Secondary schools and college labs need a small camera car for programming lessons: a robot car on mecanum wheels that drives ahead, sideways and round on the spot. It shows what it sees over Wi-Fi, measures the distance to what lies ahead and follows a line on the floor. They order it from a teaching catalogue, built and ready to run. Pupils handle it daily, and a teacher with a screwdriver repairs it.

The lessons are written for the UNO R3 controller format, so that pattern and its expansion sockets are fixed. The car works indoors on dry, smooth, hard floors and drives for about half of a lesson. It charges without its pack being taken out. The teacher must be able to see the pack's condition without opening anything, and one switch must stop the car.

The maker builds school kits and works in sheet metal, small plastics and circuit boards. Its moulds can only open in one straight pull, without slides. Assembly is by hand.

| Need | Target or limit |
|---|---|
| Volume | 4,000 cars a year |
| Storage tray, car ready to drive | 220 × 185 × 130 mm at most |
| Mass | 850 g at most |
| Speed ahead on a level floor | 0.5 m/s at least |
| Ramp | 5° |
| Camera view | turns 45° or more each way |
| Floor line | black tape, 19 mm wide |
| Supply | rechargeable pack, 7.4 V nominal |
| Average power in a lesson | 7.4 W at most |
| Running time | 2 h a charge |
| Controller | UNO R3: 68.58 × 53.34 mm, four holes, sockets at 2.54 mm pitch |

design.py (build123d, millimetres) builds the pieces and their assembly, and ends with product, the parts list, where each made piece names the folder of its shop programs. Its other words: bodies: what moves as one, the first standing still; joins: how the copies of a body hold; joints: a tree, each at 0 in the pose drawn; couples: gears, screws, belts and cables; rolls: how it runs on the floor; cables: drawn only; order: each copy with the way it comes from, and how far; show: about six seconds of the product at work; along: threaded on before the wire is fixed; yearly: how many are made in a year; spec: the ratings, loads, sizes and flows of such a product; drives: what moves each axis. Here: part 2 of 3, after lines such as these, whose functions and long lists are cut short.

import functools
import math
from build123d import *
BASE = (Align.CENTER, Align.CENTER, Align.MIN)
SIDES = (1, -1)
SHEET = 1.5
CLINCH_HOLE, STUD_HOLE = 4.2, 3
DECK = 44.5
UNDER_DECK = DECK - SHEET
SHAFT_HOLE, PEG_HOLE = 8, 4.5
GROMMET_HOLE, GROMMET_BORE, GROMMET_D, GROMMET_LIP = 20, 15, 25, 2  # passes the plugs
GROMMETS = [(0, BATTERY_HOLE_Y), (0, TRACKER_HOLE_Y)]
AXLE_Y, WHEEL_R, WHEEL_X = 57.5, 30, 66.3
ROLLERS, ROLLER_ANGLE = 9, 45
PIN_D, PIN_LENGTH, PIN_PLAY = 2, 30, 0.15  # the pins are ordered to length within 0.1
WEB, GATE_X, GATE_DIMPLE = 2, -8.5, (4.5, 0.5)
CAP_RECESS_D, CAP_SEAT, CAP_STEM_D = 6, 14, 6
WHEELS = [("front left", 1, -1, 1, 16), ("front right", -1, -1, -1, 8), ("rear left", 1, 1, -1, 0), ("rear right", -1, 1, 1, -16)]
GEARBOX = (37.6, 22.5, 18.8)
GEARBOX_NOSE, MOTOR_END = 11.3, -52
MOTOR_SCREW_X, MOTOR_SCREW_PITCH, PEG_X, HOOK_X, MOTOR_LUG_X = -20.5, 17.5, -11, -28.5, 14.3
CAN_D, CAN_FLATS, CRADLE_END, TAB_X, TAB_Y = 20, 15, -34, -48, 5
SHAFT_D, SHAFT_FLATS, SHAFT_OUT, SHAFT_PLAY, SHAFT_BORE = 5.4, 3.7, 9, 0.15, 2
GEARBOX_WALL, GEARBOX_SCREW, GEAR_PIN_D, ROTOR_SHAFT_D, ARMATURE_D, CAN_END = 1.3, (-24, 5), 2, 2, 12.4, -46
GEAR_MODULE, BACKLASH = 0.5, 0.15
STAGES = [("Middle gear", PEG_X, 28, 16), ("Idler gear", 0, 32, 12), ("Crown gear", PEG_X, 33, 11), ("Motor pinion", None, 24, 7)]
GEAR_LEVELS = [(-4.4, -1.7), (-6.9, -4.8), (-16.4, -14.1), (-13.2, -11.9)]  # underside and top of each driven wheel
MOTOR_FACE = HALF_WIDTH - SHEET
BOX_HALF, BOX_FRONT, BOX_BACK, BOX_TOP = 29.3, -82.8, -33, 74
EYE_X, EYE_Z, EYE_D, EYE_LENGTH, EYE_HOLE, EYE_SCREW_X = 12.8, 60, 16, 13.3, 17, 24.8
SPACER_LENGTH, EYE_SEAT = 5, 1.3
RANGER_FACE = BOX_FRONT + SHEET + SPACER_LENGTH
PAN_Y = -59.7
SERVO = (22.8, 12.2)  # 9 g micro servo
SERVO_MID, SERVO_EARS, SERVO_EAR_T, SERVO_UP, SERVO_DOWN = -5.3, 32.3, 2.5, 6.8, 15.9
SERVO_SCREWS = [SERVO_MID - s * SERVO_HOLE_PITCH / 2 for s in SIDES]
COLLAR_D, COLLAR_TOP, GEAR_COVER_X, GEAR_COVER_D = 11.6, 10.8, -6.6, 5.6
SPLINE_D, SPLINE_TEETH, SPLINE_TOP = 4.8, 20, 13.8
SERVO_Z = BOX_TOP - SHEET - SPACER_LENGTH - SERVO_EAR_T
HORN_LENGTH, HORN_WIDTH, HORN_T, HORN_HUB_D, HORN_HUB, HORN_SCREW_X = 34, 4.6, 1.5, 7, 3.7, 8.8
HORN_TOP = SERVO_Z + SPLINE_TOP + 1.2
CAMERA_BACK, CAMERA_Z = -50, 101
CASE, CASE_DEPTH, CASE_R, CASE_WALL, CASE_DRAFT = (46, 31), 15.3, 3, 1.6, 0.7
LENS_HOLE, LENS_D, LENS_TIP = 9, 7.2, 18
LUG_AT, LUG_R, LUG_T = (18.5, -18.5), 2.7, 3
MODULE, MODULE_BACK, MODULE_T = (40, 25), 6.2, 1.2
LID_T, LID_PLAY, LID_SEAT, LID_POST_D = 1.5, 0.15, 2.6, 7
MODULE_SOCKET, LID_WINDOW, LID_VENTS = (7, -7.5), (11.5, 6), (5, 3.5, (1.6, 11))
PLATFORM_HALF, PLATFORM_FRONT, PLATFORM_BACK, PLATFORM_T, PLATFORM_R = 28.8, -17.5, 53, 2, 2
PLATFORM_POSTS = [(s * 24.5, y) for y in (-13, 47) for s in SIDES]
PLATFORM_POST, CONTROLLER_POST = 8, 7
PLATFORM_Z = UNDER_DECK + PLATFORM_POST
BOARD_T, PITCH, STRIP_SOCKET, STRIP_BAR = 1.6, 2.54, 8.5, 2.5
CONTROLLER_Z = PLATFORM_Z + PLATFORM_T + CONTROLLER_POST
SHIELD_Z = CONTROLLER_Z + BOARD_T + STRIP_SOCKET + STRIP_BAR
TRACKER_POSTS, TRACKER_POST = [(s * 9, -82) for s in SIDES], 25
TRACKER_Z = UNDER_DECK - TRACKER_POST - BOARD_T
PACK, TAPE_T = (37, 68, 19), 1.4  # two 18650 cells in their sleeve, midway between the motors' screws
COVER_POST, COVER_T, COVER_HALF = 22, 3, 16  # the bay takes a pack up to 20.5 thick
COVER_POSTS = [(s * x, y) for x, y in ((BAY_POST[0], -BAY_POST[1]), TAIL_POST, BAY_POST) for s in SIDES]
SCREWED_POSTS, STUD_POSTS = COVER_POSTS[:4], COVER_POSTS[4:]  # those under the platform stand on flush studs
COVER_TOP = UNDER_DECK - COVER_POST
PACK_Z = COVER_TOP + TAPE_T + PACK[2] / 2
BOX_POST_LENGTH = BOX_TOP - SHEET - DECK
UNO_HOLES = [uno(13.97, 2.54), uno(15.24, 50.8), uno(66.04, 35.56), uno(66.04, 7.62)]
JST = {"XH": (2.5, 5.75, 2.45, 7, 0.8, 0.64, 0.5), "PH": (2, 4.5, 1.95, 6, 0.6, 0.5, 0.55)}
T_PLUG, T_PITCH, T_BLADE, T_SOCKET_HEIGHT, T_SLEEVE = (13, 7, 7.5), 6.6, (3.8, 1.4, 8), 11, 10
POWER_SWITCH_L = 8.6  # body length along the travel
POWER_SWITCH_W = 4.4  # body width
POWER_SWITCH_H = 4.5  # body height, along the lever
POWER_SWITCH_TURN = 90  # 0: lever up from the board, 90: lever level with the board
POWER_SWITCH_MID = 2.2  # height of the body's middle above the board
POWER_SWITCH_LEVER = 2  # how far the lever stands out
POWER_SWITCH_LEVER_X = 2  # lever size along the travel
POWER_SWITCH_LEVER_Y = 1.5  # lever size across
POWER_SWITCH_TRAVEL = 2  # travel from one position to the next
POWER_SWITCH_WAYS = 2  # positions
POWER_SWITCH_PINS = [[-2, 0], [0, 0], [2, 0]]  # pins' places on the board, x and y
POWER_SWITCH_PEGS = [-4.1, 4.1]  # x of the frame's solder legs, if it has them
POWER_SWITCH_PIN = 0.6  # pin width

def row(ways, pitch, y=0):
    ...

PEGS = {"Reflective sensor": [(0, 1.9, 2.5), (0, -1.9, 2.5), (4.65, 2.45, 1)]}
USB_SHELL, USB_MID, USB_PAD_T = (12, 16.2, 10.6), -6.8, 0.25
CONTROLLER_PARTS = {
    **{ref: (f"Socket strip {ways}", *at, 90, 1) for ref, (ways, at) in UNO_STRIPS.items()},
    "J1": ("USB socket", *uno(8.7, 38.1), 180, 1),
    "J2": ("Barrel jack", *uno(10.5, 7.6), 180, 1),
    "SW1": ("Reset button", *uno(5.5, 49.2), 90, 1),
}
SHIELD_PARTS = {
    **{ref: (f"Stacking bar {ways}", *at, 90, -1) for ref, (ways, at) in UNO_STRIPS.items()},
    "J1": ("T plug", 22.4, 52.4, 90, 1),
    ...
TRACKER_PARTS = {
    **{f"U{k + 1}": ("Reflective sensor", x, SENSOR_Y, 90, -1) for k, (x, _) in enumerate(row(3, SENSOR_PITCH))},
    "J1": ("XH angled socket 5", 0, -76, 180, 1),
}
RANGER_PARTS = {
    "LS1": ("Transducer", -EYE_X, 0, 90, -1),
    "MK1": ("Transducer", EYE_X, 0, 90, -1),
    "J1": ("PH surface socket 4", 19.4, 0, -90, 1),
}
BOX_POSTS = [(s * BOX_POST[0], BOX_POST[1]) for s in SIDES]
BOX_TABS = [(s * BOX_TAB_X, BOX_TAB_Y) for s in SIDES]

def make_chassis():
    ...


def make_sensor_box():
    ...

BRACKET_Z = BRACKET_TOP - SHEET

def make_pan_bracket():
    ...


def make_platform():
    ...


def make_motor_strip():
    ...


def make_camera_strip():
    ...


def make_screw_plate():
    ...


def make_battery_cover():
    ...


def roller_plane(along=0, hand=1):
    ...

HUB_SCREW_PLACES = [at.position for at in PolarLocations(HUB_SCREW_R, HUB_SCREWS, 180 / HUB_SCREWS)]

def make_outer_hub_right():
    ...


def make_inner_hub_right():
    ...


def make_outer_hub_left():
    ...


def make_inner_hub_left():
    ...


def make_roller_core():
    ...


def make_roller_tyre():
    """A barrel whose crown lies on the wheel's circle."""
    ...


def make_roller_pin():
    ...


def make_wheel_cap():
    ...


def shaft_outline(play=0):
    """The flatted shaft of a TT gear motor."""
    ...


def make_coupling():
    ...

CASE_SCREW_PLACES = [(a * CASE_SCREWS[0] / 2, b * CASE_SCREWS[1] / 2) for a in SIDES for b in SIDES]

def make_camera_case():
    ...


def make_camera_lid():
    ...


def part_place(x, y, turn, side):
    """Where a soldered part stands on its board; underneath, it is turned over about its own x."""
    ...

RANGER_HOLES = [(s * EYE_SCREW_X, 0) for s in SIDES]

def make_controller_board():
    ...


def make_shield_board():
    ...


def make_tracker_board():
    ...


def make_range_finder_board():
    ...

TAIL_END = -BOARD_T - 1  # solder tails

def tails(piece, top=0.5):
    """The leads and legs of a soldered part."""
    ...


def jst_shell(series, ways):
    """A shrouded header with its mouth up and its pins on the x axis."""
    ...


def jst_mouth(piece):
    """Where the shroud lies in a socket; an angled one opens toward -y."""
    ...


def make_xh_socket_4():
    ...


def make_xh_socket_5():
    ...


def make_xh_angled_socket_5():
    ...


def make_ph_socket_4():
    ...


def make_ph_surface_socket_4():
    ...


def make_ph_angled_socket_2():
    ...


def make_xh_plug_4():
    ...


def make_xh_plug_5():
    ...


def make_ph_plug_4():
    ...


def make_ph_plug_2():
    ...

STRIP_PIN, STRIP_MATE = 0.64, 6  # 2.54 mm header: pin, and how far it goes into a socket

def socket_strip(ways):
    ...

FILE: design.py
def pin_bar(ways):
    with BuildPart() as bar:
        with BuildSketch():
            Rectangle(ways * PITCH - 0.1, PITCH - 0.1)
            with Locations(*[at for s in SIDES for at in row(ways + 1, PITCH, s * PITCH / 2)]):
                RegularPolygon(0.5, 4, mode=Mode.SUBTRACT)
            with Locations(*row(ways, PITCH)):
                Circle(STRIP_PIN / 2, mode=Mode.SUBTRACT)
        extrude(amount=STRIP_BAR)
    return bar.part


def pin_row(ways, tail):
    with BuildPart() as pins:
        with Locations(*[(x, 0, tail) for x, _ in row(ways, PITCH)]):
            Cylinder(STRIP_PIN / 2, STRIP_BAR + STRIP_MATE - tail, align=BASE)
    return pins.part


def make_socket_strip_6():
    return socket_strip(6)


def make_socket_strip_8():
    return socket_strip(8)


def make_socket_strip_10():
    return socket_strip(10)


def make_stacking_bar_6():
    return pin_bar(6)


def make_stacking_bar_8():
    return pin_bar(8)


def make_stacking_bar_10():
    return pin_bar(10)


def make_stacking_pins_6():
    return pin_row(6, -BOARD_T - STRIP_MATE)


def make_stacking_pins_8():
    return pin_row(8, -BOARD_T - STRIP_MATE)


def make_stacking_pins_10():
    return pin_row(10, -BOARD_T - STRIP_MATE)


def make_servo_bar_yellow():
    return pin_bar(4)


def make_servo_bar_red():
    return pin_bar(4)


def make_servo_bar_black():
    return pin_bar(4)


def make_servo_pins():
    with BuildPart() as pins:
        with Locations((0, 0, TAIL_END)), GridLocations(PITCH, PITCH, 4, 3):
            Cylinder(STRIP_PIN / 2, STRIP_BAR + STRIP_MATE - TAIL_END, align=BASE)
    return pins.part


SERVO_PLUG = 10


def make_servo_plug():
    with BuildPart() as plug:
        Box(PITCH - 0.1, 3 * PITCH, SERVO_PLUG, align=BASE)
        chamfer(plug.edges().filter_by(Axis.Z).group_by(Axis.X)[0], 0.6)  # keyed side
        with GridLocations(0, PITCH, 1, 3):
            Cylinder(STRIP_PIN / 2, STRIP_MATE + 0.5, align=BASE, mode=Mode.SUBTRACT)
    return plug.part


def t_blades(grip=0):
    """The two blades of a T plug, square to each other."""
    with BuildSketch() as blades:
        with Locations((-T_PITCH / 2, 0)):
            Rectangle(T_BLADE[0], T_BLADE[1] - grip)
        with Locations((T_PITCH / 2, 0)):
            Rectangle(T_BLADE[1] - grip, T_BLADE[0])
    return blades.sketch


def t_body(height):
    with BuildPart() as body:
        Box(*T_PLUG[:2], height, align=BASE)
        fillet(body.edges().filter_by(Axis.Z), 0.4)
        with GridLocations(0, T_PLUG[1], 1, 2):
            Box(0.8, 1.2, height, align=BASE, mode=Mode.SUBTRACT)
    return body.part


def make_t_plug():
    body, blades = t_body(T_PLUG[2]), t_blades()
    with BuildPart() as plug:
        add(body)
        extrude(blades, T_PLUG[2], mode=Mode.SUBTRACT)
    return plug.part


def make_t_plug_blades():
    """They run on through the body as its solder tails."""
    blades = t_blades()
    with BuildPart() as contacts:
        extrude(Plane.XY.offset(TAIL_END) * blades, T_PLUG[2] + T_BLADE[2] - TAIL_END)
    return contacts.part


def make_battery_plug():
    body, blades = t_body(T_SOCKET_HEIGHT), t_blades(0.04)
    with BuildPart() as plug:
        add(body)
        extrude(blades, T_BLADE[2] + 0.5, mode=Mode.SUBTRACT)
    return plug.part


def make_plug_sleeves():
    """Shrunk over the battery plug's two solder joints."""
    blades = t_blades()
    with BuildPart() as sleeves:
        with BuildSketch(Plane.XY.offset(T_SOCKET_HEIGHT)):
            add(blades)
            offset(amount=0.8)
        extrude(amount=T_SLEEVE / 2)
        fillet(sleeves.edges().group_by(Axis.Z)[-1], 0.6)
        with Locations(*[(x, 0, T_SOCKET_HEIGHT) for x, _ in row(2, T_PITCH)]):
            Cone(1.8, 1.5, T_SLEEVE, align=BASE)
    return sleeves.part


def make_capacitor():
    with BuildPart() as can:
        Cylinder(3.15, 7.5, align=BASE)
        fillet(can.edges().filter_by(GeomType.CIRCLE), 0.5)
        with Locations((0, 0, 1.5)):
            Torus(3.4, 0.5, mode=Mode.SUBTRACT)  # crimp
        with Locations((0, 0, 7.5)):
            Hole(2.4, 0.3)
        with BuildSketch() as seat:
            Rectangle(6.6, 6.6)
            chamfer(seat.vertices().group_by(Axis.X)[0], 1.3)
        extrude(amount=0.8)
    return can.part


def make_capacitor_top():
    with BuildPart() as top:
        with Locations((0, 0, 7.2)):
            Cylinder(2.4, 0.25, align=BASE)
    return top.part


def make_infrared_receiver():
    leads = tails("Infrared receiver", 3.5)
    with BuildPart() as receiver:
        with Locations((0, 0, 3)):
            Box(6.4, 3.4, 7, align=BASE)
        with Locations((0, -1.2, 7)):
            Sphere(2.1)  # facing the lens, the output pin is on the left
        add(leads)
    return receiver.part


def make_power_switch_body():
    run = POWER_SWITCH_TRAVEL * (POWER_SWITCH_WAYS - 1)
    with BuildPart() as body:
        with Locations(Location((0, 0, POWER_SWITCH_MID), (POWER_SWITCH_TURN, 0, 0))):
            Box(POWER_SWITCH_L - 0.4, POWER_SWITCH_W - 0.4, POWER_SWITCH_H)  # base
            with Locations((0, 0, 0.4)):
                Box(POWER_SWITCH_L, POWER_SWITCH_W, POWER_SWITCH_H - 0.8)  # steel frame folded round it
            with Locations((0, 0, POWER_SWITCH_H / 2)):
                Box(POWER_SWITCH_LEVER_X + run + 0.2, POWER_SWITCH_LEVER_Y + 0.2, 2, mode=Mode.SUBTRACT)
        with Locations(*[(x, y, -1.2) for x, y in POWER_SWITCH_PINS]):
            Box(POWER_SWITCH_PIN, 0.4, 4)
        for x in POWER_SWITCH_PEGS:
            with Locations((x, 0, -1)):
                Box(0.3, 1.1, 4)
    return body.part


def make_power_switch_lever():
    with BuildPart() as lever:
        with Locations(Location((-POWER_SWITCH_TRAVEL * (POWER_SWITCH_WAYS - 1) / 2, 0, POWER_SWITCH_MID), (POWER_SWITCH_TURN, 0, 0))):
            with Locations((0, 0, POWER_SWITCH_H / 2 - 0.95)):
                Box(POWER_SWITCH_LEVER_X, POWER_SWITCH_LEVER_Y, POWER_SWITCH_LEVER + 0.95, align=(Align.CENTER, Align.CENTER, Align.MIN))
    return lever.part


def make_charging_jack():
    """Takes a 3.5 x 1.35 barrel plug."""
    with BuildPart() as jack:
        Box(7.4, 11.5, 7, align=BASE)
        with BuildSketch(Plane.XZ.offset(11.5 / 2)):
            with Locations((0, 3.7)):
                Circle(2)
                Circle(0.65, mode=Mode.SUBTRACT)
        extrude(amount=-8, mode=Mode.SUBTRACT)
    return jack.part


def make_barrel_jack():
    """Takes a 5.5 x 2.1 barrel plug."""
    leads = tails("Barrel jack", 3)
    with BuildPart() as jack:
        with Locations((0, -6.3, 0)):
            Box(9, 14, 9.2, align=BASE)
        with Locations((0, -11.55, 0)):
            Box(9, 3.5, 10.7, align=BASE)
        with BuildSketch(Plane.XZ.offset(13.3)):
            with Locations((0, 6)):
                Circle(3.15)
                Circle(1, mode=Mode.SUBTRACT)
        extrude(amount=-9, mode=Mode.SUBTRACT)
        add(leads)
    return jack.part


def make_usb_socket():
    """USB type B."""
    leads = tails("USB socket")
    with BuildPart() as socket:
        with Locations((0, USB_MID, 0)):
            Box(*USB_SHELL, align=BASE)
        with BuildSketch(Plane.XZ.offset(14.9)):
            with Locations((0, 5.5)):
                Polygon((-4.2, -3.9), (4.2, -3.9), (4.2, 2.4), (2.7, 3.9), (-2.7, 3.9), (-4.2, 2.4), align=None)
                Rectangle(5.6, 3.2, mode=Mode.SUBTRACT)
        extrude(amount=-9, mode=Mode.SUBTRACT)
        add(leads)
    return socket.part


def make_insulating_pad():
    """Keeps the USB shell, which is on the minus pole, off the shield's battery rail above it"""
    with BuildPart() as pad:
        with Locations((0, USB_MID, USB_SHELL[2])):
            Box(*USB_SHELL[:2], USB_PAD_T, align=BASE)
    return pad.part


def make_reset_button():
    with BuildPart() as button:
        Box(6, 6, 2.4, align=BASE)
        with GridLocations(4.4, 4.4, 2, 2):
            Cylinder(0.45, 2.6, align=BASE)
    return button.part


def make_reset_key():
    with BuildPart() as key:
        with Locations((0, 0, 2.4)):
            Cylinder(1.6, 1.8, align=BASE)
    return key.part


SENSOR_HEIGHT = 6.3


def make_reflective_sensor():
    """TCRT5000."""
    leads, (*legs, peg) = tails("Reflective sensor", 2), PEGS["Reflective sensor"]
    with BuildPart() as sensor:
        Box(10.2, 5.8, SENSOR_HEIGHT, align=BASE)
        chamfer(sensor.edges().filter_by(Axis.Z).group_by(Axis.X)[0], 1.2)
        Box(6.4, 5.8, 1.8, align=BASE, mode=Mode.SUBTRACT)  # stands on its ends
        with Locations((0, 0, SENSOR_HEIGHT)):
            Box(0.8, 5.8, 2, align=BASE)  # screens the receiver from the emitter
        with Locations(*[(x, y * 1.1, TAIL_END - 0.4) for x, y, _ in legs]):
            Box(1.6, 1.2, 2.2 - TAIL_END, align=BASE)  # snap legs, without their barbs
        chamfer(sensor.edges().filter_by(Axis.X).group_by(Axis.Z)[0], 0.4)
        with Locations(peg[:2]):
            Cylinder(0.4 * peg[2], 1, align=(Align.CENTER, Align.CENTER, Align.MAX))
        add(leads)
    return sensor.part


def make_sensor_lenses():
    with BuildPart() as lenses:
        with Locations(*[(x, 0, SENSOR_HEIGHT) for x, _ in row(2, 5.5)]):
            Cylinder(1.5, 2.2, align=BASE)
        fillet(lenses.edges().group_by(Axis.Z)[-1], 1.4)
    return lenses.part


def make_transducer():
    leads = tails("Transducer", EYE_SEAT + 0.3)
    with BuildPart() as can:
        Cylinder(EYE_D / 4, EYE_SEAT, align=BASE)
        with Locations((0, 0, EYE_SEAT)):
            Cylinder(EYE_D / 2, EYE_LENGTH - EYE_SEAT, align=BASE)
        fillet(can.edges().group_by(Axis.Z)[-1], 0.6)
        with Locations((0, 0, EYE_LENGTH)):
            Hole(EYE_D / 2 - 1.3, 0.6)
        with Locations((0, 0, 2)):
            Cylinder(EYE_D / 2 - 1.6, EYE_LENGTH, align=BASE, mode=Mode.SUBTRACT)
            Cone(1, 3.5, 5, align=BASE)  # horn on the piezo disc
        add(leads)
    return can.part


def make_transducer_mesh():
    r = EYE_D / 2 - 1.3
    with BuildPart() as mesh:
        with BuildSketch(Plane.XY.offset(EYE_LENGTH - 0.6)):
            Circle(r)
            with Locations(*[at for at in GridLocations(1, 1, 13, 13) if at.position.length < r - 0.6]):
                Rectangle(0.6, 0.6, mode=Mode.SUBTRACT)
        extrude(amount=0.3)
    return mesh.part


# ---------------------------------------------------------------- drives, camera module and battery, bought
# Gear motor: the face that bears on the skirt is z = 0, the shaft is the z axis, the motor lies at -x.

GEARBOX_BACK, GEARBOX_MID = GEARBOX_NOSE - GEARBOX[0], -GEARBOX[2] / 2


def can_outline():
    with BuildSketch() as can:
        Circle(CAN_D / 2)
        Rectangle(CAN_D, CAN_FLATS, mode=Mode.INTERSECT)
    return Plane((GEARBOX_BACK, 0, GEARBOX_MID), x_dir=(0, 1, 0), z_dir=(-1, 0, 0)) * can.sketch


GEAR_FLOOR, GEAR_CEILING = GEARBOX_WALL - GEARBOX[2], -GEARBOX_WALL
ROTOR_PLANE = Plane((0, 0, GEARBOX_MID), x_dir=(0, 0, -1), z_dir=(1, 0, 0))
GEARBOX_SCREWS = [(GEARBOX_SCREW[0], s * GEARBOX_SCREW[1]) for s in SIDES]


@functools.cache
def gearbox_shell():
    can, mounts = can_outline(), [(MOTOR_SCREW_X, s * MOTOR_SCREW_PITCH / 2) for s in SIDES]
    with BuildPart() as box:
        with Locations((GEARBOX_NOSE, 0, 0)):
            Box(*GEARBOX, align=(Align.MAX, Align.CENTER, Align.MAX))
        fillet(box.edges().filter_by(Axis.Z).group_by(Axis.X)[-1], 5)
        with BuildSketch(Plane.XY.offset(GEAR_FLOOR)):
            with Locations((GEARBOX_NOSE - GEARBOX[0] / 2, 0)):
                RectangleRounded(GEARBOX[0] - 2 * GEARBOX_WALL, GEARBOX[1] - 2 * GEARBOX_WALL, 3.7)
            with Locations(*mounts, *GEARBOX_SCREWS):
                Circle(2.5, mode=Mode.SUBTRACT)
        extrude(amount=GEAR_CEILING - GEAR_FLOOR, mode=Mode.SUBTRACT)
        with BuildSketch(Plane.YZ.offset(GEARBOX_BACK)):
            with Locations((0, GEARBOX_MID)):
                Circle(GEARBOX[1] / 2)
                Rectangle(GEARBOX[1], CAN_FLATS + 2.4, mode=Mode.INTERSECT)
        extrude(amount=CRADLE_END - GEARBOX_BACK)  # cradle of the motor
        with Locations((HOOK_X, 0, GEARBOX_MID)):
            Box(2.4, 4.4, GEARBOX[2] + 2.4)  # hooks for the strap
        extrude(can, GEARBOX_BACK - CRADLE_END, mode=Mode.SUBTRACT)
        with Locations(ROTOR_PLANE.offset(GEARBOX_BACK)):
            Cylinder(ROTOR_SHAFT_D, 4 * GEARBOX_WALL, mode=Mode.SUBTRACT)
        with BuildSketch(Plane.XY.offset(GEARBOX_MID)):
            with Locations((MOTOR_LUG_X - 0.5, 0)):
                SlotOverall(6.4, 5.4)
            with Locations((MOTOR_LUG_X, 0)):
                Circle(1.5, mode=Mode.SUBTRACT)
        extrude(amount=1.5, both=True)  # end tab
        Cylinder(SHAFT_HOLE / 2 - 0.4, 1, align=BASE)  # bearing collar
        with Locations((PEG_X, 0)):
            Cylinder(2, 2, align=BASE)  # locating peg
        with Locations(*mounts):
            Hole(1.6)
        with Locations(*[Location((*at, -GEARBOX[2]), (180, 0, 0)) for at in GEARBOX_SCREWS]):
            CounterBoreHole(1, 1.7, 2, 16)
        with Locations((0, 0, 1)):
            Hole(SHAFT_D / 2 + 0.05, 3)
        for x, top in ((0, GEAR_FLOOR), (PEG_X, 0)):
            with Locations((x, 0, top)):
                Hole(GEAR_PIN_D / 2, top - GEAR_FLOOR + 0.8)
    return box.part


def make_gearbox():
    return split(gearbox_shell(), Plane.XY.offset(GEARBOX_MID), Keep.TOP)


def make_gearbox_back():
    return split(gearbox_shell(), Plane.XY.offset(GEARBOX_MID), Keep.BOTTOM)


def make_gearbox_fittings():
    """The two steel pins that the gears run on, and the two screws that shut the halves."""
    with BuildPart() as fittings:
        for x, top in ((0, GEAR_LEVELS[0][1] - 0.5), (PEG_X, 0)):
            with Locations((x, 0, GEAR_FLOOR - 0.8)):
                Cylinder(GEAR_PIN_D / 2, top - GEAR_FLOOR + 0.8, align=BASE)
        with Locations(*[(*at, 0.6 - GEARBOX[2]) for at in GEARBOX_SCREWS]):
            Cylinder(1.6, 1.4, align=BASE)
            Cylinder(1, 15, align=BASE)
    return fittings.part


def gear_outline(teeth, phase=0):
    """Involute teeth of 20 degrees; phase 0 puts a tooth on +x, and 0.5 a gap."""
    pitch_r, pressure = GEAR_MODULE * teeth / 2, math.radians(20)
    base_r, root_r, tip_r = pitch_r * math.cos(pressure), pitch_r - 1.25 * GEAR_MODULE, pitch_r + 0.85 * GEAR_MODULE
    involute = lambda angle: math.tan(angle) - angle
    half = lambda r: (math.pi * GEAR_MODULE / 2 - BACKLASH) / (2 * pitch_r) + involute(pressure) - involute(math.acos(min(1, base_r / r)))
    flank = [(r, half(r)) for r in (root_r, pitch_r, tip_r)]
    tooth = [(r, -angle) for r, angle in flank] + flank[::-1]
    with BuildSketch() as gear:
        Polygon(*[(r * math.cos(angle + 2 * math.pi * (k + phase) / teeth), r * math.sin(angle + 2 * math.pi * (k + phase) / teeth))
                  for k in range(teeth) for r, angle in tooth], align=None)
    return gear.sketch


def compound_gear(stage, ends, phase, wheel):
    """The pinion of one stage, from end to end, in one with the wheel of the next."""
    pinion, (low, high) = gear_outline(STAGES[stage][3], phase), GEAR_LEVELS[stage + 1]
    with BuildPart() as gear:
        extrude(Plane.XY.offset(ends[0]) * pinion, ends[1] - ends[0])
        extrude(Plane.XY.offset(low) * wheel, high - low)
        Hole(GEAR_PIN_D / 2 + 0.05, GEARBOX[2])
    return gear.part


def make_middle_gear():
    return compound_gear(0, (GEAR_LEVELS[1][0], GEAR_CEILING - 0.1), 0.5, gear_outline(STAGES[1][2]))


def make_idler_gear():
    return compound_gear(1, (GEAR_FLOOR + 0.1, GEAR_LEVELS[0][0] - 0.1), 0.5, gear_outline(STAGES[2][2]))


CROWN_R = GEAR_MODULE * STAGES[3][2] / 2


def make_crown_gear():
    low, top = GEAR_LEVELS[3]
    body = compound_gear(2, (GEAR_FLOOR + 0.1, low), 0, Circle(CROWN_R + 1.2))
    with BuildPart() as crown:
        add(body)
        with BuildSketch(Plane.XY.offset(top)):
            with PolarLocations(CROWN_R + 0.5, STAGES[3][2]):
                Rectangle(1.1, 0.7)
        extrude(amount=1.1, taper=12)
        with BuildSketch(Plane.XY.offset(top)):
            Circle(2)
        extrude(amount=GEAR_LEVELS[1][0] - 0.1 - top)  # spaces the gear above
        Hole(GEAR_PIN_D / 2 + 0.05, GEARBOX[2])
    return crown.part


PINION_END, PINION_LENGTH = PEG_X - CROWN_R + 0.8, 4


def make_motor_pinion():
    teeth = gear_outline(STAGES[3][3], 0.5)
    with BuildPart() as pinion:
        extrude(Plane.XY.offset(PINION_END) * teeth, -PINION_LENGTH)
        Hole(ROTOR_SHAFT_D / 2, GEARBOX[0])
    return pinion.part


def make_motor_rotor():
    """Three wound poles and their commutator."""
    with BuildPart() as rotor:
        with Locations((0, 0, MOTOR_END + 1)):
            Cylinder(ROTOR_SHAFT_D / 2, PINION_END - MOTOR_END - 1, align=BASE)
        with BuildSketch(Plane.XY.offset(GEARBOX_BACK - 5)):
            Circle(ARMATURE_D / 2)
            with PolarLocations(ARMATURE_D / 2, 3):
                Rectangle(3, 1.8, mode=Mode.SUBTRACT)
        extrude(amount=-9)
        with Locations((0, 0, GEARBOX_BACK - 9.5)):
            Cylinder(ARMATURE_D / 2 - 1.7, 14)  # windings
        with Locations((0, 0, CAN_END)):
            Cylinder(1.8, 5)
    return rotor.part


def make_motor():
    """The can of the 130 frame, with its two magnets."""
    can = can_outline()
    with BuildPart() as motor:
        extrude(can, GEARBOX_BACK - CAN_END)
        offset(amount=-0.7, openings=motor.faces().sort_by(Axis.X)[0])
        with BuildSketch(ROTOR_PLANE.offset(GEARBOX_BACK - 3.5)):
            Circle(CAN_D / 2 - 0.5)
            Rectangle(ARMATURE_D - 2, CAN_D, mode=Mode.INTERSECT)
            Circle(ARMATURE_D / 2 + 0.4, mode=Mode.SUBTRACT)
        extrude(amount=-12)
        with Locations(ROTOR_PLANE.offset(GEARBOX_BACK)):
            Hole(ROTOR_SHAFT_D / 2 + 0.03, 1)
    return motor.part


def make_motor_cap():
    """Carries the brushes, their solder tabs and the rear bearing."""
    can = can_outline()
    with BuildPart() as cap:
        extrude(can.moved(Location((CAN_END - GEARBOX_BACK, 0, 0))), CAN_END - MOTOR_END - 2)
        with Locations(ROTOR_PLANE.offset(MOTOR_END + 0.8)):
            Cylinder(5, 1.2, align=BASE)
        with Locations(ROTOR_PLANE.offset(CAN_END)):
            CounterBoreHole(ROTOR_SHAFT_D / 2 + 0.03, 5, 2.6, CAN_END - MOTOR_END)
        with Locations(*[(TAB_X, s * TAB_Y, GEARBOX_MID - CAN_FLATS / 2) for s in SIDES]):
            Box(1.8, 0.4, 3)
    return cap.part


def make_motor_strap():
    inside = CAN_FLATS + 2.4
    with BuildPart() as strap:
        with BuildSketch(Plane.XZ):
            with Locations((GEARBOX_BACK - 0.1, GEARBOX_MID)):
                Rectangle(GEARBOX_BACK - MOTOR_END - 0.1, inside + 1.2, align=(Align.MAX, Align.CENTER))
                Rectangle(GEARBOX_BACK - MOTOR_END - 0.9, inside, align=(Align.MAX, Align.CENTER), mode=Mode.SUBTRACT)
        extrude(amount=3.6, both=True)
        with Locations((HOOK_X, 0, GEARBOX_MID)):
            Box(2.4, 4.6, 2 * inside, mode=Mode.SUBTRACT)
    return strap.part


def make_output_shaft():
    outline, teeth, (low, high) = shaft_outline(), gear_outline(STAGES[0][2]), GEAR_LEVELS[0]
    with BuildPart() as shaft:
        extrude(outline, SHAFT_OUT)
        extrude(Plane.XY.offset(low) * teeth, high - low)
        with Locations((0, 0, low)):
            Cylinder(SHAFT_D / 2, 1.6 - low, align=BASE)
            Cylinder(GEAR_PIN_D / 2 + 0.05, high - low, align=BASE, mode=Mode.SUBTRACT)
        with Locations((0, 0, SHAFT_OUT)):
            Hole(SHAFT_BORE / 2, 8.5)
    return shaft.part


# Servo: the underside of the ears is z = 0, the output is the z axis.

SERVO_LEAD_Z = 4 - SERVO_DOWN


def make_servo_case():
    with BuildPart() as case:
        with Locations((SERVO_MID, 0, -SERVO_DOWN)):
            Box(*SERVO, SERVO_UP + SERVO_DOWN, align=BASE)
        fillet(case.edges().filter_by(Axis.Z), 0.6)
        with BuildSketch():
            with Locations((SERVO_MID, 0)):
                RectangleRounded(SERVO_EARS, SERVO[1], 1)
            with Locations(*[(x, 0) for x in SERVO_SCREWS]):
                Circle(1, mode=Mode.SUBTRACT)
        extrude(amount=SERVO_EAR_T)
        with BuildSketch(Plane.XY.offset(SERVO_UP)):
            Circle(COLLAR_D / 2)
            with Locations((GEAR_COVER_X, 0)):
                Circle(GEAR_COVER_D / 2)
        extrude(amount=COLLAR_TOP - SERVO_UP)
        with Locations((0, 0, COLLAR_TOP)):
            Hole(SPLINE_D / 2 + 0.05, 6)
    return case.part


def spline_outline():
    """The servo's 20-tooth spline."""
    with BuildSketch() as spline:
        Polygon(*[tuple(Vector(SPLINE_D / 2 - 0.25 * (k % 2), 0).rotate(Axis.Z, k * 180 / SPLINE_TEETH))[:2] for k in range(2 * SPLINE_TEETH)], align=None)
    return spline.sketch


def make_servo_output():
    spline = spline_outline()
    with BuildPart() as output:
        with Locations((0, 0, COLLAR_TOP - 5.9)):
            Cylinder(SPLINE_D / 2, 6.2, align=BASE)
        extrude(Plane.XY.offset(COLLAR_TOP) * spline, SPLINE_TOP - COLLAR_TOP)
        with Locations((0, 0, SPLINE_TOP)):
            Hole(1, 4.5)
    return output.part


def make_servo_horn():
    """Its top is z = 0."""
    spline = spline_outline()
    with BuildPart() as horn:
        with BuildSketch():
            SlotOverall(HORN_LENGTH, HORN_WIDTH)
            with Locations(*[(s * x, 0) for x in (4.6, 6.2, 11.4, 13.4, 15.4) for s in SIDES]):
                Circle(0.5, mode=Mode.SUBTRACT)
            with Locations(*[(s * HORN_SCREW_X, 0) for s in SIDES]):
                Circle(0.9, mode=Mode.SUBTRACT)
        extrude(amount=-HORN_T)
        with Locations((0, 0, -HORN_HUB)):
            Cylinder(HORN_HUB_D / 2, HORN_HUB, align=BASE)
        extrude(Plane.XY.offset(SERVO_Z + SPLINE_TOP - HORN_TOP) * spline, -HORN_HUB, mode=Mode.SUBTRACT)
        Hole(1.1)
    return horn.part


# Camera module, in the case's coordinates.


def make_camera_module():
    with BuildPart() as module:
        with BuildSketch(Plane.XY.offset(MODULE_BACK)):
            RectangleRounded(*MODULE, 2)
            with Locations(*CASE_SCREW_PLACES):
                Circle(1.2, mode=Mode.SUBTRACT)
        extrude(amount=MODULE_T)
        with Locations((0, -9, MODULE_BACK + MODULE_T)):
            Box(16, 4, 2, align=BASE)  # socket of the sensor's ribbon
    return module.part


def make_camera_radio():
    """The processor's screening can, and its printed aerial."""
    with BuildPart() as radio:
        with Locations((-4, 3.5, MODULE_BACK)):
            Box(17.6, 15.8, 3.1, align=(Align.CENTER, Align.CENTER, Align.MAX))
        with Locations((7.8, 3.5, MODULE_BACK)):
            Box(6, 15.8, 0.8, align=(Align.CENTER, Align.CENTER, Align.MAX))
    return radio.part


def make_camera_lens():
    with BuildPart() as lens:
        with Locations((0, 0, MODULE_BACK + MODULE_T)):
            Box(8.5, 8.5, 4.5, align=BASE)
            Cylinder(LENS_HOLE / 2 - 0.3, CASE_DEPTH - MODULE_BACK - MODULE_T - 0.4, align=BASE)
            Cylinder(LENS_D / 2, LENS_TIP - MODULE_BACK - MODULE_T, align=BASE)
        with Locations((0, 0, LENS_TIP)), PolarLocations(LENS_D / 2 + 0.5, 10):
            Hole(0.8, 1)  # focusing grip
        with Locations((0, 0, LENS_TIP)):
            CounterSinkHole(0.7, 1.3, 0.9)
    return lens.part


def make_camera_socket():
    return jst_shell("PH", 4)


def make_battery():
    with BuildPart() as pack:
        with BuildSketch(Plane.XZ):
            SlotOverall(PACK[0], PACK[2])
        extrude(amount=PACK[1] / 2, both=True)
        fillet(pack.edges().filter_by(Plane.XZ), 1)
    return pack.part

def make_battery_tape():
    with BuildPart() as tape:
        Box(PACK[0] - PACK[2], PACK[1] - 10, TAPE_T, align=BASE)
    return tape.part


def make_grommet():
    """The deck's top is z = 0."""
    with BuildPart() as grommet:
        with Locations((0, 0, 0), (0, 0, -SHEET - GROMMET_LIP)):
            Cylinder(GROMMET_D / 2, GROMMET_LIP, align=BASE)
        fillet(grommet.edges().filter_by(GeomType.CIRCLE), 0.8)
        with Locations((0, 0, -SHEET)):
            Cylinder(GROMMET_HOLE / 2, SHEET, align=BASE)
        Cylinder(GROMMET_BORE / 2, GROMMET_D, mode=Mode.SUBTRACT)
    return grommet.part


# ---------------------------------------------------------------- fasteners, bought

PAN_HEADS = {1.6: (3.2, 1.3), 2: (4, 1.6), 2.5: (5, 2.1), 3: (5.6, 2.4)}
TAPPING_HEADS = {2.2: (4.2, 1.8), 2.5: (4.8, 2.1)}


@functools.cache
def pan_screw(d, length, tapping=False):
    """ISO 7045, or a pointed screw that forms its own thread in plastics."""
    head, height = (TAPPING_HEADS if tapping else PAN_HEADS)[d]
    point, tip = (0.8 * d, 0.1 * d) if tapping else (0.12 * d, 0.38 * d)
    with BuildPart() as screw:
        with BuildSketch(Plane.XZ):
            with BuildLine():
                Polyline((0.29 * head, height), (0, height), (0, -length), (tip, -length), (d / 2, point - length), (d / 2, 0), (head / 2, 0), (head / 2, 0.45 * height))
                RadiusArc((head / 2, 0.45 * height), (0.29 * head, height), -0.3 * head)
            make_face()
        revolve()
        with BuildSketch(Plane.XY.offset(height)):
            Rectangle(0.55 * head, 0.13 * head)
            Rectangle(0.13 * head, 0.55 * head)
        extrude(amount=-0.55 * height, mode=Mode.SUBTRACT)
    return screw.part


def hexagon(across, height, bore):
    with BuildPart() as body:
        with BuildSketch():
            RegularPolygon(across / 2, 6, major_radius=False, rotation=30)
            Circle(bore / 2, mode=Mode.SUBTRACT)
        extrude(amount=height)
    return body.part


def sleeve(d, height, bore):
    with BuildPart() as body:
        Cylinder(d / 2, height, align=BASE)
        Cylinder(bore / 2, height, align=BASE, mode=Mode.SUBTRACT)
    return body.part


def make_motor_screw():
    return pan_screw(3, 25)


def make_tracker_screw():
    return pan_screw(3, 6)


def make_deck_screw():
    return pan_screw(3, 6)


def make_cover_screw():
    return pan_screw(3, 8)


def make_roof_screw():
    return pan_screw(3, 6)


def make_tab_screw():
    return pan_screw(3, 6)


def make_platform_screw():
    return pan_screw(3, 6)


def make_sensor_screw():
    return pan_screw(2, 12)


def make_servo_screw():
    return pan_screw(2, 14)


def make_horn_centre_screw():
    return pan_screw(2, 4)


def make_horn_screw():
    return pan_screw(1.6, 3)


def make_camera_screw():
    return pan_screw(2.5, 8)


def make_hub_screw():
    return pan_screw(2.2, 9.5, True)


def make_lid_screw():
    return pan_screw(2.2, 9.5, True)


def make_wheel_screw():
    return pan_screw(2.5, 35, True)


def make_controller_screw():
    """Its cheese head clears the socket strip, which a pan head would touch."""
    with BuildPart() as screw:
        Cylinder(4.5 / 2, 1.8, align=BASE)
        fillet(screw.edges().group_by(Axis.Z)[-1], 0.25)
        Cylinder(2.5 / 2, 12, align=(Align.CENTER, Align.CENTER, Align.MAX))
        with BuildSketch(Plane.XY.offset(1.8)):
            Rectangle(2.5, 0.6)
            Rectangle(0.6, 2.5)
        extrude(amount=-1, mode=Mode.SUBTRACT)
    return screw.part


def make_spacer():
    return sleeve(4, SPACER_LENGTH, 2.2)


def make_tracker_post():
    return hexagon(5.5, TRACKER_POST, 3)


def make_cover_post():
    return hexagon(5.5, COVER_POST, 3)


def make_box_post():
    return hexagon(5.5, BOX_POST_LENGTH, 3)


def make_platform_standoff():
    return sleeve(CLINCH_HOLE, PLATFORM_POST, 3)


def make_controller_spacer():
    return sleeve(4.5, CONTROLLER_POST, 2.7)


def make_clinch_stud():
    with BuildPart() as stud:
        Cylinder(STUD_HOLE / 2, 8, align=BASE)
        chamfer(stud.edges().group_by(Axis.Z)[-1], 0.35)
    return stud.part


def make_clinch_nut():
    with BuildPart() as nut:
        Cylinder(6.3 / 2, 1.5, align=BASE)
        Cylinder(CLINCH_HOLE / 2, 0.9, align=(Align.CENTER, Align.CENTER, Align.MAX))
        with Locations((0, 0, 1.5)):
            Hole(1.5)
    return nut.part


# ---------------------------------------------------------------- where things stand

OVER = Location((0, 0, 0), (180, 0, 0))


def up(x, y, z):
    return Location((x, y, z))


def down(x, y, z):
    return Location((x, y, z)) * OVER


def facing(origin, z_dir, x_dir):
    return Plane(origin, x_dir=x_dir, z_dir=z_dir).location


def spun(angle):
    return Location((0, 0, 0), (0, 0, angle))


WHEEL_AT = [facing((side * WHEEL_X, end * AXLE_Y, WHEEL_R), (side, 0, 0), (0, 0, 1)) * spun(turn) for _, side, end, _, turn in WHEELS]
RIGHT_HAND_AT = [at for at, wheel in zip(WHEEL_AT, WHEELS) if wheel[3] > 0]
LEFT_HAND_AT = [at for at, wheel in zip(WHEEL_AT, WHEELS) if wheel[3] < 0]
ROLLER_AT = [at * spun(k * 360 / ROLLERS) * roller_plane(0, wheel[3]).location for at, wheel in zip(WHEEL_AT, WHEELS) for k in range(ROLLERS)]
MOTOR_AT = [facing((side * MOTOR_FACE, end * AXLE_Y, WHEEL_R), (side, 0, 0), (0, end, 0)) for _, side, end, *_ in WHEELS]
RATIOS = [-wheel / pinion for *_, wheel, pinion in STAGES]
GEAR_AT = {name: [at * (ROTOR_PLANE.location if x is None else up(x, 0, 0)) * spun(wheel[4] * math.prod(RATIOS[:n + 1])) for at, wheel in zip(MOTOR_AT, WHEELS)]
           for n, (name, x, *_) in enumerate(STAGES)}
MOTOR_SCREW_AT = [at * up(MOTOR_SCREW_X, s * MOTOR_SCREW_PITCH / 2, 0) for at in MOTOR_AT for s in SIDES]
SERVO_AT = up(0, PAN_Y, SERVO_Z)
CAMERA_AT = facing((0, CAMERA_BACK, CAMERA_Z), (0, -1, 0), (1, 0, 0))
CAMERA_SOCKET_AT = CAMERA_AT * down(MODULE_SOCKET[0], MODULE_SOCKET[1] - JST["PH"][6], MODULE_BACK)
RANGER_AT = facing((0, RANGER_FACE, EYE_Z), (0, 1, 0), (1, 0, 0))
EYE_SCREW_AT = [facing((x, BOX_FRONT, EYE_Z), (0, -1, 0), (1, 0, 0)) for x, _ in RANGER_HOLES]
SERVO_SCREW_AT = [up(x, PAN_Y, BOX_TOP) for x in SERVO_SCREWS]
SCREW_PLATE_AT = [at * down(0, 0, -SHEET - SPACER_LENGTH - held) for places, held in ((EYE_SCREW_AT, BOARD_T), (SERVO_SCREW_AT, SERVO_EAR_T)) for at in places]
BOARDS = {
    "Controller board": (up(0, 0, CONTROLLER_Z), CONTROLLER_PARTS),
    "Shield board": (up(0, 0, SHIELD_Z), SHIELD_PARTS),
    "Tracker board": (up(0, 0, TRACKER_Z), TRACKER_PARTS),
    "Range finder board": (RANGER_AT, RANGER_PARTS),
}


def part_at(board_name, ref):
    at, parts = BOARDS[board_name]
    return at * part_place(*parts[ref][1:])


def soldered(piece):
    """Where each copy of a soldered part stands."""
    return [part_at(name, ref) for name, (_, parts) in BOARDS.items() for ref in parts if parts[ref][0] == piece]


def mouth_at(board_name, ref):
    return part_at(board_name, ref) * jst_mouth(BOARDS[board_name][1][ref][0])


MOTOR_SOCKETS = ["J21", "J22", "J23", "J24"]
PLUG_AT = {
    "PH plug 2": [mouth_at("Shield board", ref) for ref in MOTOR_SOCKETS],
    "PH plug 4": [mouth_at("Shield board", "J3"), mouth_at("Range finder board", "J1"), CAMERA_SOCKET_AT],
    "XH plug 4": [mouth_at("Shield board", "J6")],
    "XH plug 5": [mouth_at("Shield board", "J5"), mouth_at("Tracker board", "J1")],
}
SERVO_PLUG_AT = part_at("Shield board", "J16") * up(-1.5 * PITCH, 0, STRIP_BAR)
BATTERY_PLUG_AT = part_at("Shield board", "J1") * up(0, 0, T_PLUG[2])

if __name__ == "__main__":
    grommet = make_grommet()
    gearbox = make_gearbox()
    gearbox_back = make_gearbox_back()
    gearbox_fittings = make_gearbox_fittings()
    middle_gear = make_middle_gear()
    idler_gear = make_idler_gear()
    crown_gear = make_crown_gear()
    motor_pinion = make_motor_pinion()
    motor_rotor = make_motor_rotor()
    motor = make_motor()
    motor_cap = make_motor_cap()
    motor_strap = make_motor_strap()
    output_shaft = make_output_shaft()
    motor_screw = make_motor_screw()
    motor_strip = make_motor_strip()
    coupling = make_coupling()
    outer_hub_right = make_outer_hub_right()
    inner_hub_right = make_inner_hub_right()
    outer_hub_left = make_outer_hub_left()
    inner_hub_left = make_inner_hub_left()
    roller_pin = make_roller_pin()
    roller_core = make_roller_core()
    roller_tyre = make_roller_tyre()
    hub_screw = make_hub_screw()
    wheel_cap = make_wheel_cap()
    wheel_screw = make_wheel_screw()
    servo_screw = make_servo_screw()
    sensor_screw = make_sensor_screw()
    spacer = make_spacer()
    screw_plate = make_screw_plate()
    horn_screw = make_horn_screw()
    lid_screw = make_lid_screw()
    camera_screw = make_camera_screw()
    clinch_stud = make_clinch_stud()
    clinch_nut = make_clinch_nut()
    platform_standoff = make_platform_standoff()
    controller_spacer = make_controller_spacer()
    tracker_post = make_tracker_post()
    cover_post = make_cover_post()
    box_post = make_box_post()
    tracker_screw = make_tracker_screw()
    deck_screw = make_deck_screw()
    cover_screw = make_cover_screw()
    roof_screw = make_roof_screw()
    tab_screw = make_tab_screw()
    platform_screw = make_platform_screw()
    controller_screw = make_controller_screw()
    socket_strip_6 = make_socket_strip_6()
    socket_strip_8 = make_socket_strip_8()
    socket_strip_10 = make_socket_strip_10()
    usb_socket = make_usb_socket()
    insulating_pad = make_insulating_pad()
    barrel_jack = make_barrel_jack()
    reset_button = make_reset_button()
    reset_key = make_reset_key()
    stacking_bar_6 = make_stacking_bar_6()
    stacking_bar_8 = make_stacking_bar_8()
    stacking_bar_10 = make_stacking_bar_10()
    stacking_pins_6 = make_stacking_pins_6()
    stacking_pins_8 = make_stacking_pins_8()
    stacking_pins_10 = make_stacking_pins_10()
    servo_bar_yellow = make_servo_bar_yellow()
    servo_bar_red = make_servo_bar_red()
    servo_bar_black = make_servo_bar_black()
    servo_pins = make_servo_pins()
    t_plug = make_t_plug()
    t_plug_blades = make_t_plug_blades()
    charging_jack = make_charging_jack()
    power_switch_body = make_power_switch_body()
    power_switch_lever = make_power_switch_lever()
    infrared_receiver = make_infrared_receiver()
    capacitor = make_capacitor()
    capacitor_top = make_capacitor_top()
    xh_socket_4 = make_xh_socket_4()
    xh_socket_5 = make_xh_socket_5()
    xh_angled_socket_5 = make_xh_angled_socket_5()
    ph_socket_4 = make_ph_socket_4()
    ph_surface_socket_4 = make_ph_surface_socket_4()
    ph_angled_socket_2 = make_ph_angled_socket_2()
    reflective_sensor = make_reflective_sensor()
    sensor_lenses = make_sensor_lenses()
    transducer = make_transducer()
    transducer_mesh = make_transducer_mesh()
    ph_plug_2 = make_ph_plug_2()
    ph_plug_4 = make_ph_plug_4()
    xh_plug_4 = make_xh_plug_4()
    xh_plug_5 = make_xh_plug_5()
    assembly = Compound(children=[
        Location() * make_chassis(),  # Chassis-1
        Location() * make_sensor_box(),  # Sensor box-1
        up(0, 0, PLATFORM_Z) * make_platform(),  # Platform-1
        up(0, 0, COVER_TOP - COVER_T) * make_battery_cover(),  # Battery cover-1
        up(0, 0, COVER_TOP) * make_battery_tape(),  # Battery tape-1
        up(0, 0, PACK_Z) * make_battery(),  # Battery-1
        *[up(*at, DECK) * grommet for at in GROMMETS],  # Grommet
        *[at * gearbox for at in MOTOR_AT],  # Gearbox
        *[at * gearbox_back for at in MOTOR_AT],  # Gearbox back
        *[at * gearbox_fittings for at in MOTOR_AT],  # Gearbox fittings
        *[at * middle_gear for at in GEAR_AT["Middle gear"]],  # Middle gear
        *[at * idler_gear for at in GEAR_AT["Idler gear"]],  # Idler gear
        *[at * crown_gear for at in GEAR_AT["Crown gear"]],  # Crown gear
        *[at * motor_pinion for at in GEAR_AT["Motor pinion"]],  # Motor pinion
        *[at * motor_rotor for at in GEAR_AT["Motor pinion"]],  # Motor rotor
        *[at * motor for at in MOTOR_AT],  # Motor
        *[at * motor_cap for at in MOTOR_AT],  # Motor cap
        *[at * motor_strap for at in MOTOR_AT],  # Motor strap
        *[at * up(0, 0, MOTOR_FACE - WHEEL_X) * output_shaft for at in WHEEL_AT],  # Output shaft
        *[at * up(0, 0, SHEET) * motor_screw for at in MOTOR_SCREW_AT],  # Motor screw
        *[at * down(MOTOR_SCREW_X, 0, -GEARBOX[2]) * spun(90) * motor_strip for at in MOTOR_AT],  # Motor strip
        *[at * OVER * coupling for at in WHEEL_AT],  # Coupling
        *[at * outer_hub_right for at in RIGHT_HAND_AT],  # Outer hub right
        *[at * OVER * inner_hub_right for at in RIGHT_HAND_AT],  # Inner hub right
        *[at * outer_hub_left for at in LEFT_HAND_AT],  # Outer hub left
        *[at * OVER * inner_hub_left for at in LEFT_HAND_AT],  # Inner hub left
        *[at * up(0, 0, -PIN_LENGTH / 2) * roller_pin for at in ROLLER_AT],  # Roller pin
        *[at * roller_core for at in ROLLER_AT],  # Roller core
        *[at * roller_tyre for at in ROLLER_AT],  # Roller tyre
        *[at * down(p.X, p.Y, -WEB) * hub_screw for at in WHEEL_AT for p in HUB_SCREW_PLACES],  # Hub screw
        *[at * wheel_cap for at in WHEEL_AT],  # Wheel cap
        *[at * up(0, 0, CAP_SEAT) * wheel_screw for at in WHEEL_AT],  # Wheel screw
        SERVO_AT * make_servo_case(),  # Servo case-1
        SERVO_AT * make_servo_output(),  # Servo output-1
        *[at * servo_screw for at in SERVO_SCREW_AT],  # Servo screw
        *[at * sensor_screw for at in EYE_SCREW_AT],  # Sensor screw
        *[at * down(0, 0, -SHEET) * spacer for at in EYE_SCREW_AT + SERVO_SCREW_AT],  # Spacer
        *[at * screw_plate for at in SCREW_PLATE_AT],  # Screw plate
        up(0, PAN_Y, HORN_TOP) * make_servo_horn(),  # Servo horn-1
        up(0, PAN_Y, HORN_TOP) * make_horn_centre_screw(),  # Horn centre screw-1
        *[up(s * HORN_SCREW_X, PAN_Y, HORN_TOP) * horn_screw for s in SIDES],  # Horn screw
        up(0, PAN_Y, BRACKET_Z) * make_pan_bracket(),  # Pan bracket-1
        CAMERA_AT * make_camera_case(),  # Camera case-1
        CAMERA_AT * make_camera_lid(),  # Camera lid-1
        CAMERA_AT * make_camera_module(),  # Camera module-1
        CAMERA_AT * make_camera_radio(),  # Camera radio-1
        CAMERA_AT * make_camera_lens(),  # Camera lens-1
        CAMERA_SOCKET_AT * make_camera_socket(),  # Camera socket-1
        *[CAMERA_AT * down(*at, LID_SEAT) * lid_screw for at in CASE_SCREW_PLACES],  # Lid screw
        *[CAMERA_AT * up(s * LUG_AT[0], LUG_AT[1], LUG_T) * camera_screw for s in SIDES],  # Camera screw
        CAMERA_AT * down(0, LUG_AT[1], -SHEET) * make_camera_strip(),  # Camera strip-1
        *[at * clinch_stud for at in [down(*p, DECK) for p in TRACKER_POSTS + STUD_POSTS] + [up(*p, UNDER_DECK) for p in BOX_POSTS]],  # Clinch stud
        *[up(*at, DECK + SHEET) * clinch_nut for at in BOX_TABS],  # Clinch nut
        *[up(*at, UNDER_DECK) * platform_standoff for at in PLATFORM_POSTS],  # Platform standoff
        *[up(*at, PLATFORM_Z + PLATFORM_T) * controller_spacer for at in UNO_HOLES],  # Controller spacer
        *[down(*at, UNDER_DECK) * tracker_post for at in TRACKER_POSTS],  # Tracker post
        *[down(*at, UNDER_DECK) * cover_post for at in COVER_POSTS],  # Cover post
        *[up(*at, DECK) * box_post for at in BOX_POSTS],  # Box post
        *[down(*at, TRACKER_Z) * tracker_screw for at in TRACKER_POSTS],  # Tracker screw
        *[up(*at, DECK) * deck_screw for at in SCREWED_POSTS],  # Deck screw
        *[down(*at, COVER_TOP - COVER_T) * cover_screw for at in COVER_POSTS],  # Cover screw
        *[up(*at, BOX_TOP) * roof_screw for at in BOX_POSTS],  # Roof screw
        *[down(*at, UNDER_DECK) * tab_screw for at in BOX_TABS],  # Tab screw
        *[up(*at, PLATFORM_Z + PLATFORM_T) * platform_screw for at in PLATFORM_POSTS],  # Platform screw
        *[up(*at, CONTROLLER_Z + BOARD_T) * controller_screw for at in UNO_HOLES],  # Controller screw
        BOARDS["Controller board"][0] * make_controller_board(),  # Controller board-1
        BOARDS["Shield board"][0] * make_shield_board(),  # Shield board-1
        BOARDS["Tracker board"][0] * make_tracker_board(),  # Tracker board-1
        RANGER_AT * make_range_finder_board(),  # Range finder board-1
        *[at * socket_strip_6 for at in soldered("Socket strip 6")],  # Socket strip 6
        *[at * socket_strip_8 for at in soldered("Socket strip 8")],  # Socket strip 8
        *[at * socket_strip_10 for at in soldered("Socket strip 10")],  # Socket strip 10
        *[at * usb_socket for at in soldered("USB socket")],  # USB socket
        *[at * insulating_pad for at in soldered("USB socket")],  # Insulating pad
        *[at * barrel_jack for at in soldered("Barrel jack")],  # Barrel jack
        *[at * reset_button for at in soldered("Reset button")],  # Reset button
        *[at * reset_key for at in soldered("Reset button")],  # Reset key
        *[at * stacking_bar_6 for at in soldered("Stacking bar 6")],  # Stacking bar 6
        *[at * stacking_bar_8 for at in soldered("Stacking bar 8")],  # Stacking bar 8
        *[at * stacking_bar_10 for at in soldered("Stacking bar 10")],  # Stacking bar 10
        *[at * stacking_pins_6 for at in soldered("Stacking bar 6")],  # Stacking pins 6
        *[at * stacking_pins_8 for at in soldered("Stacking bar 8")],  # Stacking pins 8
        *[at * stacking_pins_10 for at in soldered("Stacking bar 10")],  # Stacking pins 10
        *[at * servo_bar_yellow for at in soldered("Servo bar yellow")],  # Servo bar yellow
        *[at * servo_bar_red for at in soldered("Servo bar red")],  # Servo bar red
        *[at * servo_bar_black for at in soldered("Servo bar black")],  # Servo bar black
        *[at * servo_pins for at in soldered("Servo bar red")],  # Servo pins
        *[at * t_plug for at in soldered("T plug")],  # T plug
        *[at * t_plug_blades for at in soldered("T plug")],  # T plug blades
        *[at * charging_jack for at in soldered("Charging jack")],  # Charging jack
        *[at * power_switch_body for at in soldered("Power switch body")],  # Power switch body
        *[at * power_switch_lever for at in soldered("Power switch body")],  # Power switch lever
        *[at * infrared_receiver for at in soldered("Infrared receiver")],  # Infrared receiver
        *[at * capacitor for at in soldered("Capacitor")],  # Capacitor
        *[at * capacitor_top for at in soldered("Capacitor")],  # Capacitor top
        *[at * xh_socket_4 for at in soldered("XH socket 4")],  # XH socket 4
        *[at * xh_socket_5 for at in soldered("XH socket 5")],  # XH socket 5
        *[at * xh_angled_socket_5 for at in soldered("XH angled socket 5")],  # XH angled socket 5
        *[at * ph_socket_4 for at in soldered("PH socket 4")],  # PH socket 4
        *[at * ph_surface_socket_4 for at in soldered("PH surface socket 4")],  # PH surface socket 4
        *[at * ph_angled_socket_2 for at in soldered("PH angled socket 2")],  # PH angled socket 2
        *[at * reflective_sensor for at in soldered("Reflective sensor")],  # Reflective sensor
        *[at * sensor_lenses for at in soldered("Reflective sensor")],  # Sensor lenses
        *[at * transducer for at in soldered("Transducer")],  # Transducer
        *[at * transducer_mesh for at in soldered("Transducer")],  # Transducer mesh
        *[at * ph_plug_2 for at in PLUG_AT["PH plug 2"]],  # PH plug 2
        *[at * ph_plug_4 for at in PLUG_AT["PH plug 4"]],  # PH plug 4
        *[at * xh_plug_4 for at in PLUG_AT["XH plug 4"]],  # XH plug 4
        *[at * xh_plug_5 for at in PLUG_AT["XH plug 5"]],  # XH plug 5
        SERVO_PLUG_AT * make_servo_plug(),  # Servo plug-1
        BATTERY_PLUG_AT * make_battery_plug(),  # Battery plug-1
        BATTERY_PLUG_AT * make_plug_sleeves(),  # Plug sleeves-1
    ])


# ---------------------------------------------------------------- the product


def copies(piece, count, first=1):
    return [f"{piece}-{k}" for k in range(first, first + count)]


def made(piece, material, finish):
    return {"folder": piece.lower().replace(" ", "_"), "material": material, "finish": finish}


def bought(name, finish, material, grams, **more):
    return {"bought": name, "finish": finish, "material": material, "grams": grams, **more}


def tapped(d, pitch, start, stop):
    return {"male": False, "d": d, "pitch": pitch, "from": [0, 0, start], "to": [0, 0, stop]}


def brass_post(length):
    return bought(f"hexagon standoff M3 x {length:g}, female-female, 5.5 across flats, brass", "brass", "brass", round(0.16 * length, 1),
                  threads=[tapped(3, 0.5, 0, length / 2), tapped(3, 0.5, length, length / 2)])


BLACK_COAT, YELLOW, BLACK, WHITE, RED = "#29292b paint", "#ffd21e plastic", "#242426 plastic", "white plastic", "#e0212b plastic"
GEAR_MOTOR = "TT gear motor with 1:48 gearbox, 3-6 V, 245 rpm, 0.078 N m and 1 A at stall, shaft on one side, 100 nF across its brushes"
MICRO_SERVO = "hobby servo micro 9 g, plastic gears, potentiometer, 0.15 N m"
SLIDE_SWITCH = "slide switch SPDT, 8.6 x 4.4, 2 mm travel, lever 2, right angle"
CAMERA_MODULE = "ESP32-S3 Wi-Fi camera module, 2 megapixels, 5 V 1.2 W"
PIECES = {
    **{name: made(name, "aluminium 5052-H32", BLACK_COAT) for name in ("Chassis", "Sensor box", "Pan bracket", "Platform")},
    **{name: made(name, "aluminium 5052-H32", "aluminium") for name in ("Motor strip", "Camera strip", "Screw plate")},
    "Battery cover": made("Battery cover", "acrylic", "clear"),
    **{name: made(name, "ABS", YELLOW) for name in ("Outer hub right", "Inner hub right", "Outer hub left", "Inner hub left")},
    "Wheel cap": made("Wheel cap", "ABS", BLACK),
    "Coupling": made("Coupling", "acetal (POM)", BLACK),
    "Roller core": made("Roller core", "PP", BLACK),
    "Roller tyre": made("Roller tyre", "TPE", "black rubber"),
    **{name: made(name, "ABS", "#3a3a3c plastic") for name in ("Camera case", "Camera lid")},
    "Controller board": made("Controller board", "FR4", "#1565c0 plastic"),
    **{name: made(name, "FR4", BLACK) for name in ("Shield board", "Tracker board", "Range finder board")},
    **{name: bought(GEAR_MOTOR, "yellow plastic", "ABS", 3.3) for name in ("Gearbox", "Gearbox back")},
    "Gearbox fittings": bought(GEAR_MOTOR, "zinc steel", "steel", 1.7),
    **{name: bought(GEAR_MOTOR, WHITE, "acetal", grams) for name, grams in (("Middle gear", 0.7), ("Idler gear", 0.9), ("Crown gear", 0.5), ("Motor pinion", 0.04))},
    "Motor": bought(GEAR_MOTOR, "zinc steel", "steel", 10),
    "Motor rotor": bought(GEAR_MOTOR, "copper", "steel", 7),
    "Motor cap": bought(GEAR_MOTOR, WHITE, "PA6", 1.1),
    "Motor strap": bought(GEAR_MOTOR, "clear", "PC", 0.4, flexible=True),
    "Output shaft": bought(GEAR_MOTOR, WHITE, "acetal", 0.8),
    "Servo case": bought(MICRO_SERVO, BLACK, "PA6", 8.3),
    "Servo output": bought(MICRO_SERVO, WHITE, "acetal", 0.3, threads=[tapped(2, 0.4, SPLINE_TOP, SPLINE_TOP - 4.5)]),
    "Servo horn": bought("micro servo horn, two arms, 20 teeth", WHITE, "acetal", 0.4),
    "Camera module": bought(CAMERA_MODULE, BLACK, "FR4", 4),
    "Camera radio": bought(CAMERA_MODULE, "nickel", "steel", 2.5),
    "Camera lens": bought(CAMERA_MODULE, "#141414 plastic", "PC", 1),
    "Camera socket": bought(CAMERA_MODULE, WHITE, "PA6", 0.3),
    "Battery": bought("lithium-ion pack 7.4 V 2 Ah, two 18650 cells, with protection board and thermistor", "#1a8fb5 plastic", "cells in a PVC sleeve", 96),
    "Battery tape": bought("self-adhesive hook-and-loop tape, low profile, 1.4 thick when closed", "black fabric", "fabric", 1),
    "Grommet": bought("rubber grommet for a 20 mm hole, 20 x 15, 1.5 mm panel", "black rubber", "rubber", 1.9),
    "Insulating pad": bought("self-adhesive polyester insulating film, 0.25 thick", BLACK, "PET", 0.07),
    "Roller pin": {"bought": f"ISO2338 {PIN_D}x{PIN_LENGTH}"},
    "Motor screw": {"bought": "ISO7045 M3x25 nylon patch", "finish": "nickel"},
    **{f"{name} screw": {"bought": "ISO7045 M3x6 nylon patch", "finish": "blackened steel"} for name in ("Tracker", "Deck", "Roof", "Tab", "Platform")},
    # Nylon screws can't be drawn tight enough to craze the acrylic
    "Cover screw": bought("pan head screw M3 x 8, cross recess, nylon", BLACK, "PA6", 0.1, threads=[{**tapped(3, 0.5, 0, -8), "male": True}]),
    "Controller screw": bought("cheese head screw M2.5 x 12, cross recess, nylon patch", "blackened steel", "steel", 0.7,
                               threads=[{**tapped(2.5, 0.45, 0, -12), "male": True}]),
    "Sensor screw": {"bought": "ISO7045 M2x12 nylon patch", "finish": "blackened steel"},
    "Servo screw": {"bought": "ISO7045 M2x14 nylon patch", "finish": "nickel"},
    "Horn centre screw": {"bought": "ISO7045 M2x4", "finish": "nickel"},  # comes with the servo
    "Horn screw": {"bought": "ISO7045 M1.6x3 nylon patch", "finish": "nickel"},
    "Camera screw": {"bought": "ISO7045 M2.5x8 nylon patch", "finish": "nickel"},
    "Hub screw": {"bought": "TAPPING 2.2x9.5", "finish": "blackened steel"},
    "Lid screw": {"bought": "TAPPING 2.2x9.5", "finish": "blackened steel"},
    "Wheel screw": {"bought": "TAPPING 2.5x35", "finish": "nickel"},  # the long screw for plastics that TT wheels take
    "Clinch stud": {"bought": "STUD M3x8", "finish": "blackened steel"},
    "Clinch nut": {"bought": "CLINCH M3"},
    "Platform standoff": {"bought": f"STANDOFF M3x{PLATFORM_POST}", "finish": "blackened steel"},
    "Controller spacer": bought(f"aluminium round spacer M2.5 x {CONTROLLER_POST}, plain, bore 2.7, outside 4.5", "aluminium", "aluminium", 0.2),
    "Tracker post": brass_post(TRACKER_POST),
    "Cover post": brass_post(COVER_POST),
    "Box post": brass_post(BOX_POST_LENGTH),
    "Spacer": bought("round spacer M2 x 5, bore 2.2, outside 4, nylon", WHITE, "PA6", 0.05),
